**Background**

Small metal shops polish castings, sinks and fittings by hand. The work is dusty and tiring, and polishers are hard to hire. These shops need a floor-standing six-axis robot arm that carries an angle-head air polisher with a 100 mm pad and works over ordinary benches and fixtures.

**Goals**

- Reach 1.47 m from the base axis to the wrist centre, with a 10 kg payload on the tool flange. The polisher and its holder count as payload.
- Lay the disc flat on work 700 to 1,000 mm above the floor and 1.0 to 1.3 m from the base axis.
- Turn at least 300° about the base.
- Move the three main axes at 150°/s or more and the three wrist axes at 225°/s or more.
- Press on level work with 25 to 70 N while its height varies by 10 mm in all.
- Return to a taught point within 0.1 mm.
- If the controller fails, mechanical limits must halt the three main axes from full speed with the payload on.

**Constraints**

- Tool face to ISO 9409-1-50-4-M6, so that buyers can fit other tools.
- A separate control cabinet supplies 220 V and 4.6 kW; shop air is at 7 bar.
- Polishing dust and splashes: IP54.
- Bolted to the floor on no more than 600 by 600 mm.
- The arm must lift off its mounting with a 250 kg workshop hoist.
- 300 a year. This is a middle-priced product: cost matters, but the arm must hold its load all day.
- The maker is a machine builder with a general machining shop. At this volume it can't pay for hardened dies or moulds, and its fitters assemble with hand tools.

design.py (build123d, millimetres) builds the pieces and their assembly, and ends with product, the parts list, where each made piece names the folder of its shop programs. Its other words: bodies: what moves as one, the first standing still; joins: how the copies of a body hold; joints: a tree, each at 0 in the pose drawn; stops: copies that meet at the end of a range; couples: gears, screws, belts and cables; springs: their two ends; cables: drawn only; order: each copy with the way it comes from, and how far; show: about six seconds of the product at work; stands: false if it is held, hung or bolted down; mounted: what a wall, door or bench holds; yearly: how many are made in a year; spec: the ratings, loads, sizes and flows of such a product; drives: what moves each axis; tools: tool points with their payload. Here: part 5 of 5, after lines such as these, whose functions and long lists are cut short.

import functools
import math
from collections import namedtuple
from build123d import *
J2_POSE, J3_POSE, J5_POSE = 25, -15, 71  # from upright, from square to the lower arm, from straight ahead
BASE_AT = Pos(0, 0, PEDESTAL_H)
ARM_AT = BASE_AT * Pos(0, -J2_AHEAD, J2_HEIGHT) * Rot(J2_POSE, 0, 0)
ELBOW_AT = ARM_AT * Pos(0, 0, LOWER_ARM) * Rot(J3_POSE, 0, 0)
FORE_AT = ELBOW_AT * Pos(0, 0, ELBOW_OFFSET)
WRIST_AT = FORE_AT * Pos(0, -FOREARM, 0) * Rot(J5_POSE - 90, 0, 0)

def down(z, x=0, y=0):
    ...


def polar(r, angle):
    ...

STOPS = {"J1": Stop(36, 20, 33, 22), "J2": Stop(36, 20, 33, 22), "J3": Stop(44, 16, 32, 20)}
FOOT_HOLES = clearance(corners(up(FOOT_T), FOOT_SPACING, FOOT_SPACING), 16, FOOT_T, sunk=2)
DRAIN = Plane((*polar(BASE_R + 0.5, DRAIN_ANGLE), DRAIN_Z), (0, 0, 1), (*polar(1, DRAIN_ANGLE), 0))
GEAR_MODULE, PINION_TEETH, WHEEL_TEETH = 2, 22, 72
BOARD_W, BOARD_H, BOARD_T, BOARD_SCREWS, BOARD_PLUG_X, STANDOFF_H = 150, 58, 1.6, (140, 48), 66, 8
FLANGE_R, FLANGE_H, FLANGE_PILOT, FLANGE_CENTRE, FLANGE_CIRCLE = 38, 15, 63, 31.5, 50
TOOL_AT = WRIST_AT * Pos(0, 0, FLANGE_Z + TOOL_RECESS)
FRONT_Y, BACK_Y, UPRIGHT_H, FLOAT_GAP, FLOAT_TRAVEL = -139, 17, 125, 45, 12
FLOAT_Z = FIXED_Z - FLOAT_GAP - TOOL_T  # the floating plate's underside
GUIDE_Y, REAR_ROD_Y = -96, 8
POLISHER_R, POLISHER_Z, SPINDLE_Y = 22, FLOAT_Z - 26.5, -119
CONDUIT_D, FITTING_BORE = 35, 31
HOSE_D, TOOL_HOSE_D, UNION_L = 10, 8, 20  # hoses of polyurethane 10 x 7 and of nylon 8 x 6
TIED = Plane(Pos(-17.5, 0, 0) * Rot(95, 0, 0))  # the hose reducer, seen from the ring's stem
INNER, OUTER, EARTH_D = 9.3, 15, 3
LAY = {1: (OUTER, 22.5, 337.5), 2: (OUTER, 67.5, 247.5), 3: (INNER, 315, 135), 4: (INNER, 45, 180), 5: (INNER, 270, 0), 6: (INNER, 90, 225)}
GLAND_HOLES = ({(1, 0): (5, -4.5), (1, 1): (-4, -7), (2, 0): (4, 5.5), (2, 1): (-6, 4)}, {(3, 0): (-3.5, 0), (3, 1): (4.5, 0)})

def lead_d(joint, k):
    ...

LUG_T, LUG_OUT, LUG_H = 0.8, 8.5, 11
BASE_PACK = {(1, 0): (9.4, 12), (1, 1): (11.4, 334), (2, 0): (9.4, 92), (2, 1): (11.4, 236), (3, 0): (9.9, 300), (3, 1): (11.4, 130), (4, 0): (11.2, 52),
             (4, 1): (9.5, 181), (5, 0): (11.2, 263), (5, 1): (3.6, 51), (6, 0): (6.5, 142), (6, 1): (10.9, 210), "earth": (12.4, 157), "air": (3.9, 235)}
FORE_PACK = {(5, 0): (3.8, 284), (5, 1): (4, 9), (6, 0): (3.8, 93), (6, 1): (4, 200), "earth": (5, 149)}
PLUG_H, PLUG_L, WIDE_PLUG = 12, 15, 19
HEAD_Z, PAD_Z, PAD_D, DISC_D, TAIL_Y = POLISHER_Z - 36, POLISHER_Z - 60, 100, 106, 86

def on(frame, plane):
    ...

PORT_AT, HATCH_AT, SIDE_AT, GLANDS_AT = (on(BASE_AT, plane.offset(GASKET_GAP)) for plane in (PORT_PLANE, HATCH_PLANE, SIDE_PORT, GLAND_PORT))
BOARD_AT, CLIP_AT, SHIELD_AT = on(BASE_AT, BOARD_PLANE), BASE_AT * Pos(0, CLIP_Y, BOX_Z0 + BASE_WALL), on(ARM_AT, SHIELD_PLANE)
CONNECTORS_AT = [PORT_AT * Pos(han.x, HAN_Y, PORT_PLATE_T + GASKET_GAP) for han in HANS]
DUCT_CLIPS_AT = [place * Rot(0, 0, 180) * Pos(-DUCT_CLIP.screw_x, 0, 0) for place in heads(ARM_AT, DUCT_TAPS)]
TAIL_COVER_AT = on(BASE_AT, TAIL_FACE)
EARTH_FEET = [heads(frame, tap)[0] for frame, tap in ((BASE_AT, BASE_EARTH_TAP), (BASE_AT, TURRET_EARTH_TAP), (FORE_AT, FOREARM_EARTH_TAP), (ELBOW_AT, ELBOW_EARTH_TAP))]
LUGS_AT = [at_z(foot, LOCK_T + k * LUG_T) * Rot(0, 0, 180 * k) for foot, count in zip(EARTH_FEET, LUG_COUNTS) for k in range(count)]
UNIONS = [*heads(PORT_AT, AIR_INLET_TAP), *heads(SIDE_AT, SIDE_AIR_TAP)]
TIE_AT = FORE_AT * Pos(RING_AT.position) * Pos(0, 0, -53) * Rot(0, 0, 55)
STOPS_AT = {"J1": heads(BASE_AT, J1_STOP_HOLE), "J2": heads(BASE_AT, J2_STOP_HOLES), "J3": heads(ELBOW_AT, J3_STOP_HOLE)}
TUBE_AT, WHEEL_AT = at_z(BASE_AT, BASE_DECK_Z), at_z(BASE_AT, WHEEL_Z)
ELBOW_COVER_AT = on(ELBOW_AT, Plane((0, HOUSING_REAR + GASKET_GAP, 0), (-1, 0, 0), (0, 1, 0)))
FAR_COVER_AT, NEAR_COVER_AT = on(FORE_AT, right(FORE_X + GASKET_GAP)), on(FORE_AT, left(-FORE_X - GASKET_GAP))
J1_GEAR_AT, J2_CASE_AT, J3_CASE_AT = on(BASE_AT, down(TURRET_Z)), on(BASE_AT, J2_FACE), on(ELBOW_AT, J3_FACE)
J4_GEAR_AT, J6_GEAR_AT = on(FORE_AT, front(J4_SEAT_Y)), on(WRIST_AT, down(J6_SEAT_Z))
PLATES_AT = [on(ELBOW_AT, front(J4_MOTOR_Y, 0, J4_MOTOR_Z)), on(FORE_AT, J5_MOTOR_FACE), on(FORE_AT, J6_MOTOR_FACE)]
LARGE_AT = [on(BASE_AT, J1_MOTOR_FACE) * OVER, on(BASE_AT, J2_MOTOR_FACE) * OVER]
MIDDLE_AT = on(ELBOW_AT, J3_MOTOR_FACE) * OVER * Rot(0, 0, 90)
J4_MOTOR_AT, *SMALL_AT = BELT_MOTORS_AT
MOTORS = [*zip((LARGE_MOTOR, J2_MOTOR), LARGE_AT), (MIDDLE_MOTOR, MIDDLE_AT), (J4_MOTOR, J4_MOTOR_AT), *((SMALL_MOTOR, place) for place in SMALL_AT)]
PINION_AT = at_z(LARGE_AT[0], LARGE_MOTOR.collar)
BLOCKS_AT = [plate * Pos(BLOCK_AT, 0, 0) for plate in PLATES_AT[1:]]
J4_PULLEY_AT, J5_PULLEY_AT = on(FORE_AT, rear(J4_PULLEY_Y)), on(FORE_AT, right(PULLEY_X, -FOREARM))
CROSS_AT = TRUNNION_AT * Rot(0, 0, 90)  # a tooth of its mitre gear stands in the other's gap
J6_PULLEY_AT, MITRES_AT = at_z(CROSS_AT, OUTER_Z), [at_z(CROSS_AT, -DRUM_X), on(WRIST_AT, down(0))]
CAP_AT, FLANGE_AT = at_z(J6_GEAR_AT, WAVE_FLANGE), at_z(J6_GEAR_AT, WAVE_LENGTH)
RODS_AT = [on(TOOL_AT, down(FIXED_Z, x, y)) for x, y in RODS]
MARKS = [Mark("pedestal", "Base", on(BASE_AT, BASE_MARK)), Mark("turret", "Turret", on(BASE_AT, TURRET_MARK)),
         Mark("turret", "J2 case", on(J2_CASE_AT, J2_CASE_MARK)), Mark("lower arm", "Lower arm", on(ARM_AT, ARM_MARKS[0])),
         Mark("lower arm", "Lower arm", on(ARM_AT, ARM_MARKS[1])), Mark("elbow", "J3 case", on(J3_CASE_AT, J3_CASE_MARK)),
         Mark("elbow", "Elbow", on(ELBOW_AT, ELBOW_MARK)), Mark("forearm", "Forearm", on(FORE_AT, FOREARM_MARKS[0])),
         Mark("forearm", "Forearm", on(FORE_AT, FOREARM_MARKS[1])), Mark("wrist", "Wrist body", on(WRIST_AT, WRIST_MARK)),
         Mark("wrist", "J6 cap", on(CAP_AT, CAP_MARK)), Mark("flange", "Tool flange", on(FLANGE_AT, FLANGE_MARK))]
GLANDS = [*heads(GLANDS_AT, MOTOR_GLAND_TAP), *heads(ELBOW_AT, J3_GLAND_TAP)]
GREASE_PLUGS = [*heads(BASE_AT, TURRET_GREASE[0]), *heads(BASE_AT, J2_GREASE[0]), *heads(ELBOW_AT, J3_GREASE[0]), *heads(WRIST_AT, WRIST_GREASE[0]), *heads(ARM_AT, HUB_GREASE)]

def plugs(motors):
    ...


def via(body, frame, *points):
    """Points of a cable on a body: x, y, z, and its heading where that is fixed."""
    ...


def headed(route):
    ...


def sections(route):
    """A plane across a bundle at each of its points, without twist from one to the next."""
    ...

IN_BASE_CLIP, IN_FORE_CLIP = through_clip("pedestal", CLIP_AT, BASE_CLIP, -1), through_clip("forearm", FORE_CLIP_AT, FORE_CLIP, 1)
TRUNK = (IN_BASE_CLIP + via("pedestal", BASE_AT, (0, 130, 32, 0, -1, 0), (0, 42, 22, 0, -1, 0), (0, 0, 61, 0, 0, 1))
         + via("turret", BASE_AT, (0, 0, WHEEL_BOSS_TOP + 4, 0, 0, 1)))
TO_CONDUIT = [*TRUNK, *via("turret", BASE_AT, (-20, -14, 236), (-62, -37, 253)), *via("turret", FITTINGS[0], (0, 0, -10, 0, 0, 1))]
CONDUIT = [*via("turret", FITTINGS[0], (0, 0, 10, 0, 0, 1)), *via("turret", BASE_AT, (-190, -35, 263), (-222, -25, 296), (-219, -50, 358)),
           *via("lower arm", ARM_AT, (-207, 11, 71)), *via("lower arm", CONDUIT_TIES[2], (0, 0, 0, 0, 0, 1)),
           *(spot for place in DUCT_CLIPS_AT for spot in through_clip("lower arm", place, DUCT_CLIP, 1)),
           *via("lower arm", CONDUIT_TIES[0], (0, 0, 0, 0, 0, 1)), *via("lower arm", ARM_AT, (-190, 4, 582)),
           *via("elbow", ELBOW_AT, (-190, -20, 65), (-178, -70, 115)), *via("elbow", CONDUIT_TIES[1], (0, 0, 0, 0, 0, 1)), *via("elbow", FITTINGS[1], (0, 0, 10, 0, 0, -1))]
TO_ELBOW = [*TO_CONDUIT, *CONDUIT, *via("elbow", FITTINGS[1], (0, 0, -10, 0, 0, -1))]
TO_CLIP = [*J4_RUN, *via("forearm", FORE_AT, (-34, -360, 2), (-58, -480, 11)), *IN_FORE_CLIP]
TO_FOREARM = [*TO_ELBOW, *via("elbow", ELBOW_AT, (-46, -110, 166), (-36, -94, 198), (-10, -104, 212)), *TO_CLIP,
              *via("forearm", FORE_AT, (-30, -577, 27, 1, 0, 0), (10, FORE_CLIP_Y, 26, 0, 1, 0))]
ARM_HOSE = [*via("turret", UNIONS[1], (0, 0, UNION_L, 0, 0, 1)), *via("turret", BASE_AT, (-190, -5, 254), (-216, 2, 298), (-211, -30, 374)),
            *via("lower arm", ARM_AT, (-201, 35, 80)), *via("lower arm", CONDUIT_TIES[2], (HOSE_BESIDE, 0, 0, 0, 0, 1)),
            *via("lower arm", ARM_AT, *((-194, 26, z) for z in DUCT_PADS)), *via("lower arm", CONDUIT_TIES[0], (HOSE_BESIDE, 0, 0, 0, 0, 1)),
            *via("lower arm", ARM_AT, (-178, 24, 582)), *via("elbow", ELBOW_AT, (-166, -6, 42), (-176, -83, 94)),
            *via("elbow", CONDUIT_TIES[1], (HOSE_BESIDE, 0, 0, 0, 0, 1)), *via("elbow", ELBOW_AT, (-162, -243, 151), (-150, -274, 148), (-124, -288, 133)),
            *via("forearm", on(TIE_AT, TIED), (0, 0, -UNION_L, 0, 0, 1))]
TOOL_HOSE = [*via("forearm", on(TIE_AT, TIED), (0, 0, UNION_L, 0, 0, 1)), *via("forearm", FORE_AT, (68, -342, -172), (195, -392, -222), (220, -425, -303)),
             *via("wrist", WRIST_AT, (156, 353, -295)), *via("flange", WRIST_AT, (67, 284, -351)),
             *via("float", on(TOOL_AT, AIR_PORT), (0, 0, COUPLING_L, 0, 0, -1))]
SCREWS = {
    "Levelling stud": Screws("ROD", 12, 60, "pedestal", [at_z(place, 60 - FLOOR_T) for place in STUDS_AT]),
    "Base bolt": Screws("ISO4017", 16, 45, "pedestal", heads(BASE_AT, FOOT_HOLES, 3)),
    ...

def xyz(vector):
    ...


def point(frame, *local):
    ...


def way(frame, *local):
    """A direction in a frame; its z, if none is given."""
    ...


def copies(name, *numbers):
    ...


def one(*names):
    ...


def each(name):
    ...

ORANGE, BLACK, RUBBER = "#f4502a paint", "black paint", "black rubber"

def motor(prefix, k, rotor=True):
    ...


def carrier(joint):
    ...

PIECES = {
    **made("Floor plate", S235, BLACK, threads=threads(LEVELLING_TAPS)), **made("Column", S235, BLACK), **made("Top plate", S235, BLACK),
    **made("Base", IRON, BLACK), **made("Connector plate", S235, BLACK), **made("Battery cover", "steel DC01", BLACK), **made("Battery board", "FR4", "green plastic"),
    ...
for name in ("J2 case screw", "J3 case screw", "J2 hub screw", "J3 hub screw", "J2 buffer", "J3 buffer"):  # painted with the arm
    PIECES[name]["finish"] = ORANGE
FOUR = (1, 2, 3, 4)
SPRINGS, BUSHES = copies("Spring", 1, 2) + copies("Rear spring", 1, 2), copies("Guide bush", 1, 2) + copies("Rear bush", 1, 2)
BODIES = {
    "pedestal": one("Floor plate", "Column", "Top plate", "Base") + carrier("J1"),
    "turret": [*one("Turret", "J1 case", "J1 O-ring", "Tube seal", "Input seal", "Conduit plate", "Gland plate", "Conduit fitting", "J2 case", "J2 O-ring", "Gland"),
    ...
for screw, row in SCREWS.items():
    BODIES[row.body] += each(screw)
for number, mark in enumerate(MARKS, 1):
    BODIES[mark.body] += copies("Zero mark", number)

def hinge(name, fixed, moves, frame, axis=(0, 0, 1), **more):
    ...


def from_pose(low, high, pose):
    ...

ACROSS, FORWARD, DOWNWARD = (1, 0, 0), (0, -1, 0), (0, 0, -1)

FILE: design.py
JOINTS = [
    hinge("J1", "pedestal", "turret", BASE_AT, range=[-165, 165]),
    hinge("J2", "turret", "lower arm", ARM_AT, ACROSS, range=from_pose(-70, 95, J2_POSE)),
    hinge("J3", "lower arm", "elbow", ELBOW_AT, ACROSS, range=from_pose(-75, 85, J3_POSE)),
    hinge("J4", "elbow", "forearm", FORE_AT, FORWARD, range=[-180, 180]),
    hinge("J5", "forearm", "wrist", WRIST_AT, ACROSS, range=from_pose(-115, 115, J5_POSE)),
    hinge("J6", "wrist", "flange", FLANGE_AT, range=[-360, 360]),
    {"name": "float", "type": "slide", "on": "flange", "moves": "float", "at": point(TOOL_AT, 0, GUIDE_Y, FLOAT_Z), "axis": way(TOOL_AT), "range": [0, FLOAT_TRAVEL]},
    hinge("spindle", "float", "spindle", on(TOOL_AT, down(HEAD_Z, 0, SPINDLE_Y))),
    hinge("J1 wheel", "turret", "J1 wheel", WHEEL_AT),
    hinge("J1 rotor", "turret", "J1 rotor", LARGE_AT[0], DOWNWARD),
    hinge("J2 rotor", "turret", "J2 rotor", LARGE_AT[1], DOWNWARD),
    hinge("J3 rotor", "elbow", "J3 rotor", MIDDLE_AT, DOWNWARD),
    hinge("J4 input", "elbow", "J4 input", J4_GEAR_AT),
    hinge("J4 rotor", "elbow", "J4 rotor", J4_MOTOR_AT),
    hinge("J5 input", "forearm", "J5 input", J5_PULLEY_AT),
    hinge("J5 rotor", "forearm", "J5 rotor", SMALL_AT[0]),
    hinge("J6 input", "wrist", "J6 input", MITRES_AT[1]),
    hinge("cross shaft", "wrist", "cross shaft", MITRES_AT[0]),
    hinge("J6 rotor", "forearm", "J6 rotor", SMALL_AT[1]),
]

COUPLES = [
    {"follows": "J1 wheel", "drive": "J1", "ratio": 32.54, "between": one("J1 centre gear", "J1 carrier"), "unit": True},
    {"follows": "J1 rotor", "drive": "J1 wheel", "ratio": -WHEEL_TEETH / PINION_TEETH, "between": one("J1 pinion", "J1 wheel")},
    {"follows": "J2 rotor", "drive": "J2", "ratio": 171, "between": one("J2 input gear", "J2 carrier"), "unit": True},
    {"follows": "J3 rotor", "drive": "J3", "ratio": -126, "between": one("J3 input gear", "J3 carrier"), "unit": True},
    {"follows": "J4 input", "drive": "J4", "ratio": -50, "between": one("J4 wave generator", "J4 flexspline"), "unit": True},
    {"follows": "J4 rotor", "drive": "J4 input", "between": one("J4 motor pulley", "J4 pulley"), "belt": "J4 belt-1"},
    {"follows": "J5 input", "drive": "J5", "ratio": -50, "between": one("J5 wave generator", "Flexspline"), "unit": True},
    {"follows": "J5 rotor", "drive": "J5 input", "between": one("Motor pulley", "J5 pulley"), "belt": "J5 belt-1"},
    {"follows": "J6 input", "drive": "J6", "ratio": -50, "between": one("J6 wave generator", "J6 flexspline"), "unit": True},
    {"follows": "cross shaft", "drive": "J6 input", "ratio": -1, "between": copies("Mitre gear", 1, 2)},
    {"follows": "J6 rotor", "drive": "cross shaft", "between": ["Motor pulley-2", "J6 pulley-1"], "belt": "J6 belt-1"},
]


def drive(joint, prefix, k, rated, peak, speed, **more):
    return {"joint": joint, "by": [f"{prefix} motor stator-{k}", f"{prefix} motor rotor-{k}"], "rated": rated, "peak": peak, "speed": speed, "brake": True, **more}


# Rated torques are the motors' 4.77, 3.18, 1.27 and 0.64 N m through the gearing at 80% or less; the reducers bear 490, 784, 412, 99 and 33 N m.
# The seals and grease of J4's hollow reducer take 0.85 of the 1.78 N m at its input before that.
# At full speed the motors of J1, J2 and J3 run at 3400, 4900 and 4700 rpm, under their top speed of 5000; the others run at their rated 3000.
DRIVES = [drive("J1", "Large", 1, 400, 1200, 190), drive("J2", "J2", 1, 650, 1600, 173), drive("J3", "J3", 1, 320, 800, 223),
          drive("J4", "J4", 1, 34, 102, 254), drive("J5", "Small", 1, 33, 73, 270), drive("J6", "Small", 2, 24, 70, 342, **{"with": "J5"}),
          {"joint": "spindle", "by": one("Polisher", "Polisher spindle"), "rated": 0.8, "peak": 1.5, "speed": 28800, "brake": False}]

JOINS = [
    ["Column-1", "Floor plate-1", "weld"], ["Top plate-1", "Column-1", "weld"],
    *([dowel, "Top plate-1", "press"] for dowel in copies("Base dowel", 1, 2)),
    *([standoff, "Battery cover-1", "press"] for standoff in copies("Standoff", *FOUR)),  # they clinch themselves into the sheet
    *([name, "Floating plate-1", "press"] for name in BUSHES),
    *([ring, "Trunnion-1", "press"] for ring in ("Support bearing inner-1", "Shaft seal-1", *copies("Shaft bearing outer", 1, 2))),
    *([ring, "J6 bearing housing-1", "press"] for ring in copies("Shaft bearing outer", 3, 4)),
    ["Wheel bearing inner-1", "J1 wheel-1", "press"],
    ["Tube seal-1", "Turret-1", "press"], ["Input seal-1", "Turret-1", "press"], ["Input seal-2", "Elbow-1", "press"],
    ["Hub dowel-1", "J2 carrier-1", "press"], ["Hub dowel-2", "J3 carrier-1", "press"], ["Tool dowel-1", "Tool flange-1", "press"],
    *([rod, "Fixed plate-1", "press"] for rod in copies("Guide rod", *FOUR)),
    *([f"{joint} stop pin-{k}", link, "glue"] for joint, link in zip(STOPS, one("Base", "Turret", "Elbow")) for k in range(1, len(STOPS_AT[joint]) + 1)),
    *([f"{joint} buffer-{k}", f"{joint} stop pin-{k}", "press"] for joint in STOPS for k in range(1, len(STOPS_AT[joint]) + 1)),
    *([f"Conduit grommet-{k}", f"Conduit fitting-{k}", "press"] for k in (1, 2)),
    ["Hose tie-1", "Hose ring-1", "tie"], ["Hose tie-1", "Hose reducer-1", "tie"],
    ["Cushion-1", "Floating plate-1", "glue"],
    *([f"Zero mark-{k}", f"{mark.piece}-1", "glue"] for k, mark in enumerate(MARKS, 1)),
]


# ---------------------------------------------------------------- order of assembly
def put(names, frame, travel, side=(0, 0, 1)):
    return {"put": [names] if isinstance(names, str) else names, "from": way(frame, *side), "travel": travel}


def drive_in(name, travel=300):
    return put(each(name), SCREWS[name].places[0], travel)


def group(name, first, *steps):
    return {"group": name, "steps": [{"put": [first] if isinstance(first, str) else first}, *steps]}


def fit_each(name, places, numbers, travel=150):
    return [put(f"{name}-{k}", places[k - 1], travel) for k in numbers]


def bolt_down(names, rise):
    """The base's bolts and washers come in under the turret's skirt."""
    return [{"put": [name], "path": [[0, 0, rise], [p.origin.X, p.origin.Y, 0]]} for name, p in zip(names, FOOT_HOLES.places)]


def belt_motor(joint, parts, plate, pulley, place):
    return group(f"{joint} motor", parts, put(plate, place, 60), drive_in(f"{joint} motor screw", 130), put(pulley, place, 50), drive_in(f"{joint} rotor set screw", 60))


def wrist_motor(joint, k):
    plate, block = PLATES_AT[k], BLOCKS_AT[k - 1]
    return [belt_motor(joint, motor("Small", k), f"Wrist motor plate-{k}", f"Motor pulley-{k}", SMALL_AT[k - 1]), put(f"@{joint} motor", plate, 250),
            put(copies("Plate washer", *range(4 * k + 1, 4 * k + 5)), plate, 150), drive_in(f"{joint} plate screw"),
            group(f"{joint} tensioner", f"Tension block-{k}", *(put(f"Jack {part}-{k}", block, 40, (-1, 0, 0)) for part in ("nut", "screw"))),
            put(f"@{joint} tensioner", plate, 150),
            put(copies("Block screw", 2 * k - 1, 2 * k), plate, 150), put(f"{joint} belt-1", plate, 150),
            put(f"{joint} pulley-1", plate, 150), put(f"End washer-{k}", plate, 150), drive_in(f"{joint} pulley screw")]


def o_ring(name):
    """Stretched over a spigot into its groove."""
    return {"put": [f"{name} O-ring-1"], "in_place": "opened"}


def stop(joint, frame):
    return [put(copies(f"{joint} {part}", *range(1, len(STOPS_AT[joint]) + 1)), frame, 250) for part in ("stop pin", "buffer")]


def earth(k, lugs, screw):
    return [*(put(name, EARTH_FEET[k - 1], 300) for name in (f"Earth lock washer-{k}", *copies("Earth lug", *lugs))), drive_in(screw)]


# The made-up harness comes with the connector panel. Its plugs pass one after another through the J1 tube while the base is still open below, and then
# through each opening as the arm grows; split glands, slit grommets and clips close round it afterwards. The leads have no steps of their own
WORLD, BACK = Location(), (0, 1, 0)
ORDER = [
    {"put": ["Floor plate-1"]}, put("Column-1", WORLD, 100), put("Top plate-1", WORLD, 100), drive_in("Levelling stud", 700),
    put(copies("Levelling nut", 1, 2), WORLD, 700), put(copies("Base dowel", 1, 2), WORLD, 100),
    group("base", "Base-1", *stop("J1", WORLD), put("Large O-ring-1", WORLD, 80), put("Foot O-ring-1", WORLD, 20, DOWNWARD),
          put("Drain plug-1", on(BASE_AT, DRAIN), 50), *earth(1, (1, 2), "Earth screw")),
    group("J1", "Turret-1", put("Tube seal-1", J1_GEAR_AT, 100),
          group("J1 reducer", ["J1 case-1", *carrier("J1"), "J1 centre gear-1"], o_ring("J1"), put("J1 wheel-1", WORLD, 40), drive_in("J1 wheel screw"),
                put(one("Wheel bearing inner", "Wheel bearing outer"), WORLD, 40)),
          put("@J1 reducer", J1_GEAR_AT, 100), drive_in("J1 case screw"), put("@base", J1_GEAR_AT, 100),
          drive_in("J1 carrier screw"), group("J1 tube", "J1 cable tube-1", o_ring("Tube")), put("@J1 tube", J1_GEAR_AT, 250), drive_in("J1 tube screw"),
          {"put": one("Cable clip", "Cable clip lining"), "path": [[0, 0, 8], [0, 150, 0]]}, put("Clip seal-1", WORLD, 40, DOWNWARD), drive_in("Clip screw"),
          group("connector panel", "Connector plate-1", put(one("Connector seal", "Encoder connector seal"), PORT_AT, 20),
                put(one("Connector", "Connector hood", "Encoder connector", "Encoder connector hood"), PORT_AT, 60), drive_in("Connector screw"), put("Air union-1", PORT_AT, 150)),
          put("Connector gasket-1", PORT_AT, 60), put("@connector panel", PORT_AT, 60), drive_in("Connector plate screw"),
          group("battery", "Battery cover-1", put(copies("Standoff", *FOUR), WORLD, 30), put("Battery board-1", BOARD_AT, 40), drive_in("Board screw")),
          put("Battery gasket-1", WORLD, 450), put("@battery", WORLD, 450), drive_in("Battery cover screw", 450)),
    put("@J1", WORLD, 100), *bolt_down(copies("Base washer", *FOUR), 10), *bolt_down(each("Base bolt"), 55),
    group("J1 motor", motor("Large", 1), put("J1 pinion-1", PINION_AT, 80), put("Pinion washer-1", PINION_AT, 40), drive_in("J1 pinion screw")),
    put("Large O-ring-2", WORLD, 450), put("@J1 motor", WORLD, 450), drive_in("J1 motor screw", 450),
    put("Input seal-1", LARGE_AT[1], 200, DOWNWARD),
    group("J2 reducer", ["J2 case-1", *carrier("J2"), "J2 input gear-1"], o_ring("J2"), put("Hub dowel-1", J2_CASE_AT, 30)),
    put("@J2 reducer", J2_CASE_AT, 350), drive_in("J2 case screw"), put(motor("J2", 1), LARGE_AT[1], 300, DOWNWARD), drive_in("J2 motor screw"), drive_in("J2 draw screw"),
    *stop("J2", J2_CASE_AT), *fit_each("Grease plug", GREASE_PLUGS, FOUR, 450),
    *earth(2, (3, 4), "Bond screw"),
    put("Gland gasket-1", GLANDS_AT, 30), put("Gland plate-1", GLANDS_AT, 30), drive_in("Gland plate screw", 150), put("Gland-1", GLANDS_AT, 150),
    put("Conduit gasket-1", SIDE_AT, 200), put("Conduit plate-1", SIDE_AT, 200), drive_in("Conduit plate screw"),
    put(["Conduit fitting-1", "Air union-2"], SIDE_AT, 200),
    group("lower arm", "Lower arm-1", *fit_each("Grease plug", GREASE_PLUGS, (9, 10)),
          put(["Eye bolt-1", "Large O-ring-3", "Small O-ring-1"], ARM_AT, 100, ACROSS)),
    put("@lower arm", J2_CASE_AT, 250), drive_in("J2 hub screw"),
    group("elbow", "Elbow-1", put("Input seal-2", MIDDLE_AT, 100, DOWNWARD),
          group("J3 reducer", ["J3 case-1", *carrier("J3"), "J3 input gear-1"], o_ring("J3"), put("Hub dowel-2", J3_CASE_AT, 30)),
          put("@J3 reducer", J3_CASE_AT, 200), drive_in("J3 case screw"), put(motor("J3", 1), MIDDLE_AT, 150, DOWNWARD), drive_in("J3 motor screw"), drive_in("J3 draw screw"),
          *stop("J3", J3_CASE_AT), put("Conduit fitting-2", J3_CASE_AT, 100), *fit_each("Grease plug", GREASE_PLUGS, (5, 6))),
    put("@elbow", ELBOW_AT, 450, ACROSS), drive_in("J3 hub screw"),
    put("Conduit grommet-1", SIDE_AT, 200), put("Conduit grommet-2", J3_CASE_AT, 200), put("Elbow gland-1", ELBOW_AT, 150, ACROSS), *earth(4, (6, 7), "Elbow earth screw"),
    group("forearm", "Forearm-1", put("J4 cable tube-1", FORE_AT, 60, BACK),
          put(one("J4 circular spline", "J4 flexspline", "J4 wave generator", "J4 cross roller bearing"), FORE_AT, 150, BACK), drive_in("J4 output screw"),
          group("hose ring", "Hose ring-1", put("Ring nut-1", FORE_AT, 50)), put("@hose ring", FORE_AT, 60, DOWNWARD)),
    put("@forearm", FORE_AT, 200, FORWARD), drive_in("J4 ring screw"),
    put("J4 pulley-1", FORE_AT, 300, BACK), drive_in("J4 pulley screw"), put("J4 belt-1", FORE_AT, 300, BACK),
    belt_motor("J4", motor("J4", 1), "J4 motor plate-1", "J4 motor pulley-1", J4_MOTOR_AT),
    put("@J4 motor", FORE_AT, 300, BACK), put(copies("Plate washer", *FOUR), FORE_AT, 300, BACK), drive_in("J4 plate screw"),
    {"put": one("Forearm clip", "Forearm clip lining"), "path": [[60, 0, 0], xyz(Vector(way(FORE_AT, 0, 1, 1)) * 28), [200, 0, 0]]},
    drive_in("Forearm clip screw"), *earth(3, [5], "Forearm earth screw"),
    group("wrist", "Wrist body-1", *fit_each("Grease plug", GREASE_PLUGS, (7, 8))), put("@wrist", FORE_AT, 250, FORWARD),
    put(one("Circular spline", "Flexspline", "Cross roller bearing", "J5 wave generator"), FORE_AT, 250, ACROSS), drive_in("J5 ring screw"), drive_in("J5 output screw", 400),
    group("trunnion", "Trunnion-1", put(one("Support bearing inner", "Support bearing outer"), CROSS_AT, 80, DOWNWARD),
          put("Shaft seal-1", CROSS_AT, 50, DOWNWARD), put(one("Shaft bearing inner", "Shaft bearing outer"), CROSS_AT, 40, DOWNWARD),
          put("Cross shaft-1", CROSS_AT, 100), put(["Shaft bearing inner-2", "Shaft bearing outer-2"], CROSS_AT, 50), put(copies("Key", 1, 2), CROSS_AT, 80, ACROSS),
          put("Mitre gear-1", CROSS_AT, 50, DOWNWARD), put("End washer-3", CROSS_AT, 50, DOWNWARD), drive_in("Cross mitre screw")),
    put("@trunnion", CROSS_AT, 300), drive_in("Trunnion screw"),
    group("J6 input", "J6 bearing housing-1", put(["Shaft bearing inner-3", "Shaft bearing outer-3"], WRIST_AT, 40), put("J6 shaft-1", J6_GEAR_AT, 100),
          put(["Shaft bearing inner-4", "Shaft bearing outer-4"], J6_GEAR_AT, 50), put(copies("Key", 3, 4), J6_GEAR_AT, 80, ACROSS),
          put("Mitre gear-2", WRIST_AT, 50), put("End washer-4", WRIST_AT, 50), drive_in("J6 mitre screw"),
          put("J6 wave generator-1", J6_GEAR_AT, 50), put("End washer-5", J6_GEAR_AT, 50), drive_in("J6 generator screw")),
    put("@J6 input", J6_GEAR_AT, 200), put(one("J6 circular spline", "J6 flexspline", "J6 cross roller bearing"), J6_GEAR_AT, 100),
    put("J6 cap-1", J6_GEAR_AT, 100), drive_in("J6 cap screw"),
    put("Tool flange-1", J6_GEAR_AT, 100), drive_in("Flange screw"), put("Tool dowel-1", J6_GEAR_AT, 100),
    *wrist_motor("J5", 1), *wrist_motor("J6", 2),
    put("Fork gasket-1", FAR_COVER_AT, 200), put("Far cover-1", FAR_COVER_AT, 200), drive_in("Far cover screw"),
    put("Fork gasket-2", NEAR_COVER_AT, 200), put("Near cover-1", NEAR_COVER_AT, 200), drive_in("Near cover screw"),
    put("Elbow gasket-1", ELBOW_COVER_AT, 300), put("Elbow cover-1", ELBOW_COVER_AT, 300),
    drive_in("Elbow cover screw"), put("Tail cover-1", TAIL_COVER_AT, 250), drive_in("Tail cover screw"),
    *(put([f"Conduit clip-{k}", f"Conduit clip lining-{k}"], place, 150) for k, place in enumerate(DUCT_CLIPS_AT, 1)), drive_in("Conduit clip screw"),
    {"put": copies("Conduit tie", 1, 2, 3), "in_place": "tied"}, put("Cable shield-1", SHIELD_AT, 150), drive_in("Shield screw"),
    *(put(f"Zero mark-{k}", mark.place, 10) for k, mark in enumerate(MARKS, 1)),
    put("Hose reducer-1", on(TIE_AT, TIED), 100), {"put": ["Hose tie-1"], "in_place": "tied"},
    put("Adapter plate-1", J6_GEAR_AT, 100), drive_in("Adapter screw"),
    group("tool", "Upright plate-1", put("Gusset-1", TOOL_AT, 60, BACK), drive_in("Gusset screw"), put("Fixed plate-1", J6_GEAR_AT, 60), drive_in("Fixed plate screw"),
          put(copies("Guide rod", *FOUR), TOOL_AT, 150), put(SPRINGS, J6_GEAR_AT, 100),
          group("float", "Floating plate-1", put(BUSHES, J6_GEAR_AT, 60),
                put("Cheek plate-1", J6_GEAR_AT, 40), drive_in("Cheek screw"), put("Cushion-1", J6_GEAR_AT, 80),
                put(one("Polisher", "Polisher spindle"), J6_GEAR_AT, 100), drive_in("Polisher screw"), put(copies("Strap", 1, 2), J6_GEAR_AT, 120), drive_in("Strap screw")),
          put("@float", J6_GEAR_AT, 100), put(copies("Rod washer", *FOUR), J6_GEAR_AT, 120), put(copies("Rod nut", *FOUR), J6_GEAR_AT, 120),
          put(one("Backing pad", "Polishing disc"), J6_GEAR_AT, 60), put("Air coupling-1", TOOL_AT, 60, BACK)),
    put("@tool", J6_GEAR_AT, 100), drive_in("Upright screw"), drive_in("Gusset top screw"),
]


# ---------------------------------------------------------------- cables and hoses
def strand(route, line, radius, angle):
    """One line of a bundle, which keeps its place in it, and closes up to the others in a clip."""
    def place(spot):
        return BASE_PACK[line] if spot in IN_BASE_CLIP else FORE_PACK[line] if spot in IN_FORE_CLIP else (radius, angle)
    return [(spot[0], plane.from_local_coords(polar(*place(spot))), plane.z_dir) for spot, plane in zip(route, sections(route))]


def cable(d, finish, route):
    return {"d": d, "finish": finish, "through": [[body, xyz(p), xyz(heading)] for body, p, heading in headed(route)]}


def through_gland(joint, k):
    body, gland = ("turret", 0) if joint < 3 else ("elbow", 1)
    return via(body, GLANDS[gland], *((*GLAND_HOLES[gland][joint, k], z, 0, 0, 1) for z in (-8, 22)))


def into_plug(body, joint, k):
    return via(body, plugs(MOTORS[joint - 1:joint])[k], (PLUG_L, 0, PLUG_H / 2, -1, 0, 0))


def lug(body, k, heading):
    """At the mouth of an earth lug: heading 1 leaves it, -1 enters."""
    return via(body, LUGS_AT[k - 1], (-LUG_OUT, 0, LUG_H, 0, 0, heading))

# For each motor, the bundle in which its leads run, and the ways of its power and brake lead and of its encoder lead on to the plugs.
BRANCHES = {
    1: (TRUNK, via("turret", BASE_AT, (36, -16, 240)) + through_gland(1, 0) + via("turret", BASE_AT, (145, 8, 253, 0, 1, 0), (112, 41, 252, -1, 0, 0), (86, 44, 252)),
        via("turret", BASE_AT, (32, -28, 238)) + through_gland(1, 1) + via("turret", BASE_AT, (154, 8, 270, 0, 1, 0.7), (120, 42, 308), (76, 50, 329))),
    2: (TRUNK, via("turret", BASE_AT, (28, -18, 252)) + through_gland(2, 0) + via("turret", BASE_AT, (146, -22, 298, 0, 0, 1), (112, -26, 352), (84, -58, 376)),
        via("turret", BASE_AT, (24, -30, 254)) + through_gland(2, 1) + via("turret", BASE_AT, (140, -34, 292, 0, 0, 1), (128, -40, 352), (121, -76, 376))),
    3: (TO_ELBOW, via("elbow", ELBOW_AT, (-44, -128, 120), (-14, -134, 109), (26, -132, 111)) + through_gland(3, 0)
        + via("elbow", ELBOW_AT, (126, -126, 102), (100, -112, 20), (58, -66, -41)),
        via("elbow", ELBOW_AT, (-46, -120, 120), (-14, -122, 108), (26, -120, 111)) + through_gland(3, 1)
        + via("elbow", ELBOW_AT, (122, -114, 108), (116, -96, 20), (113, -60, -41))),
    4: (TO_ELBOW, via("elbow", ELBOW_AT, (-52, -98, 150), (-42, -86, 175)), via("elbow", ELBOW_AT, (-52, -92, 142), (-42, -72, 172))),
    5: (TO_FOREARM, via("forearm", FORE_AT, (2, -480, 10), (-14, -420, 8)), via("forearm", FORE_AT, (10, -480, 8), (-8, -402, 6))),
    6: (TO_FOREARM, [], []),
}
MOTOR_BODIES = ("turret", "turret", "elbow", "elbow", "forearm", "forearm")


def lead(joint, k):
    (bundle, *branches), place = BRANCHES[joint], (LAY[joint][0], LAY[joint][k + 1])
    u, v = polar(*place)
    start = via("pedestal", CONNECTORS_AT[k], (-u, 0.8 * v, -12, 0, 0, -1))
    return cable(lead_d(joint, k), RUBBER, start + strand(bundle, (joint, k), *place) + branches[k] + into_plug(MOTOR_BODIES[joint - 1], joint, k))


# Electrics. The cabinet (220 V, 21 A behind a 32 A breaker, left out) holds the six servo drives, each of which limits its motor's current and heat,
# the brake relays, and the two-channel stop circuit, which cuts the drives, sets the brakes and vents the air.
#   Motor rails, 220 V three-phase, one drive each, by connector 1 (16 A a contact; two, 32 A, for each phase of J1, J2 and J3) and the motor's power lead:
#     J1 and J2 1.5 kW, 8.2 A, 25 A peak (4 x 1.5 mm2); J3 1 kW, 5.7 A, 17 A peak (4 x 1 mm2); J4 400 W, 2.6 A, 7.8 A peak; J5 and J6 200 W, 1.6 A, 4.8 A peak (4 x 0.5 mm2).
#     The leads have thin ETFE cores in a 90 C sheath; six in one bundle they bear 9.6, 7.4 and 4.7 A for good, and the peaks for the 3 s that the drives allow.
#   Brake rail, 24 V 4 A, one relay each, by the pair in the same lead: 0.8 A for J1 and J2, 0.5 A for J3, 0.3 A for the others.
#   Encoder rail, 5 V 1 A from the drives, by connector 2 and the motor's encoder lead, with its RS-485 pair.
#   Back-up rail, 3.6 V 0.3 mA from the battery board, joins the encoder leads at connector 2; its lead lets the cover be lifted out and turned over.
#   Earth: connector 1's core ends on the base's earth screw; leads go on to the turret's, the elbow's and the forearm's; each motor's lead has its own.
#     The base's four bolts bond the pedestal, through milled faces that are kept free of paint. The lower arm carries only sheathed leads in a plastic conduit.
#   Air: 7 bar from the cabinet's valve, which starts and stops the polisher; 450 l/min lose 0.7 bar in the hoses.
EARTH = "green plastic"
CABLES = [
    *(lead(joint, k) for joint in BRANCHES for k in (0, 1)),
    cable(CONDUIT_D, RUBBER, CONDUIT),
    cable(3, "red plastic", via("pedestal", BOARD_AT, (BOARD_PLUG_X, 0, 9, 0, 0, 1)) + via("pedestal", BASE_AT, (46, 228, 74), (-20, 216, 72), (-66, 192, 62), (-90, 220, 48))
          + via("pedestal", CONNECTORS_AT[1], (-18, 8, -12, 0, 0, 1))),
    cable(EARTH_D, EARTH, via("pedestal", CONNECTORS_AT[0], (34, 0, -12, 0, 0, -1)) + lug("pedestal", 2, -1)),
    cable(EARTH_D, EARTH, lug("pedestal", 1, 1) + via("pedestal", BASE_AT, (40, 228, 52)) + strand(TRUNK, "earth", OUTER, 157.5)
          + via("turret", BASE_AT, (-40, -14, 218), (-86, -26, 220), (-100, -38, 226)) + lug("turret", 4, -1)),
    cable(EARTH_D, EARTH, lug("turret", 3, 1) + via("turret", BASE_AT, (-98, -68, 242, 0, 0, 1), (-86, -66, 256, 1, 0, 0), (-76, -54, 256, 0, 1, 0))
          + TO_ELBOW[len(TO_CONDUIT) - 1:] + via("elbow", ELBOW_AT, (-52, -128, 170), (-46, -130, 235)) + lug("elbow", 6, -1)),
    cable(EARTH_D, EARTH, lug("elbow", 7, 1) + via("elbow", ELBOW_AT, (18, -125, 264), (14, -104, 234)) + strand(TO_FOREARM, "earth", 0, 0)[-len(TO_CLIP) - 2:-2]
          + via("forearm", FORE_AT, (-52, -570, 37), (-40, -562, 58)) + lug("forearm", 5, -1)),
    cable(HOSE_D, RUBBER, via("pedestal", UNIONS[0], (0, 0, -UNION_L, 0, 0, -1)) + strand(TRUNK, "air", 0, 0) + via("turret", BASE_AT, (-46, -7, 240, -1, 0, 0))
          + via("turret", UNIONS[1], (0, 0, -UNION_L, 0, 0, 1))),
    cable(HOSE_D, RUBBER, ARM_HOSE), cable(TOOL_HOSE_D, "#d8d8dc plastic", TOOL_HOSE),
    cable(16, RUBBER, via("pedestal", CONNECTORS_AT[1], (0, 0, 90, 0, 0, 1)) + via("pedestal", WORLD, (-10, 465, 600), (70, 480, 420), (150, 450, 120), (210, 400, 8))),
    cable(20, RUBBER, via("pedestal", CONNECTORS_AT[0], (0, 0, 90, 0, 0, 1)) + via("pedestal", WORLD, (120, 455, 645), (260, 385, 605), (351, 290, 542), (399, 260, 455),
                                                                                   (432, 235, 342), (434, 220, 238), (407, 220, 142), (353, 235, 69), (290, 320, 10))),
]

SHOW = [
    {"move": {"J1": -35, "J2": 15, "J3": 10, "J5": -16, "J6": -35, "spindle": 1440}, "seconds": 1.2},
    {"move": {"J2": 19, "J3": 11, "J5": -21, "float": 8, "spindle": 2880}, "seconds": 0.6},
    {"move": {"J1": 30, "J6": 30, "spindle": 6480}, "seconds": 1.4, "steady": True},
    {"move": {"J2": 4, "J3": 32, "J5": -27, "spindle": 7920}, "seconds": 0.6, "steady": True},
    {"move": {"J1": -20, "J4": 30, "J6": -45, "spindle": 10800}, "seconds": 1.2, "steady": True},
    {"move": {"J1": 0, "J2": 0, "J3": 0, "J4": 0, "J5": 0, "J6": 0, "float": 0, "spindle": 12240}, "seconds": 1.2},
]

product = {
    "name": "Six-axis polishing robot",
    "yearly": 300,
    "pieces": PIECES,
    "bodies": BODIES,
    "joins": JOINS,
    "joints": JOINTS,
    "couples": COUPLES,
    "drives": DRIVES,
    "stops": [{"joint": "float", "at": 0, "between": one("Guide bush", "Rod washer")}, {"joint": "float", "at": FLOAT_TRAVEL, "between": one("Guide bush", "Fixed plate")}],
    "springs": [{"copy": name, "from": ["flange", point(rod, 0, 0, 0)], "to": ["float", point(rod, 0, 0, FLOAT_GAP)]} for name, rod in zip(SPRINGS, RODS_AT)],
    "tools": [{"on": "Tool flange-1", "at": point(FLANGE_AT, 0, 0, FLANGE_H), "payload_kg": 10}],
    "cables": CABLES,
    "order": ORDER,
    "show": SHOW,
    "stands": False,
    "mounted": ["Floor plate-1"],
    "spec": {"grams": 286500, "volts": 220, "watts": 4600, "ip": 54, "mates": [["Tool flange-1", "PCD 50"]],
             "loads": [{"on": "Tool flange-1", "newtons": 100, "way": [0, 0, -1]}, {"on": "Polishing disc-1", "newtons": 60, "way": way(TOOL_AT)}]},
}
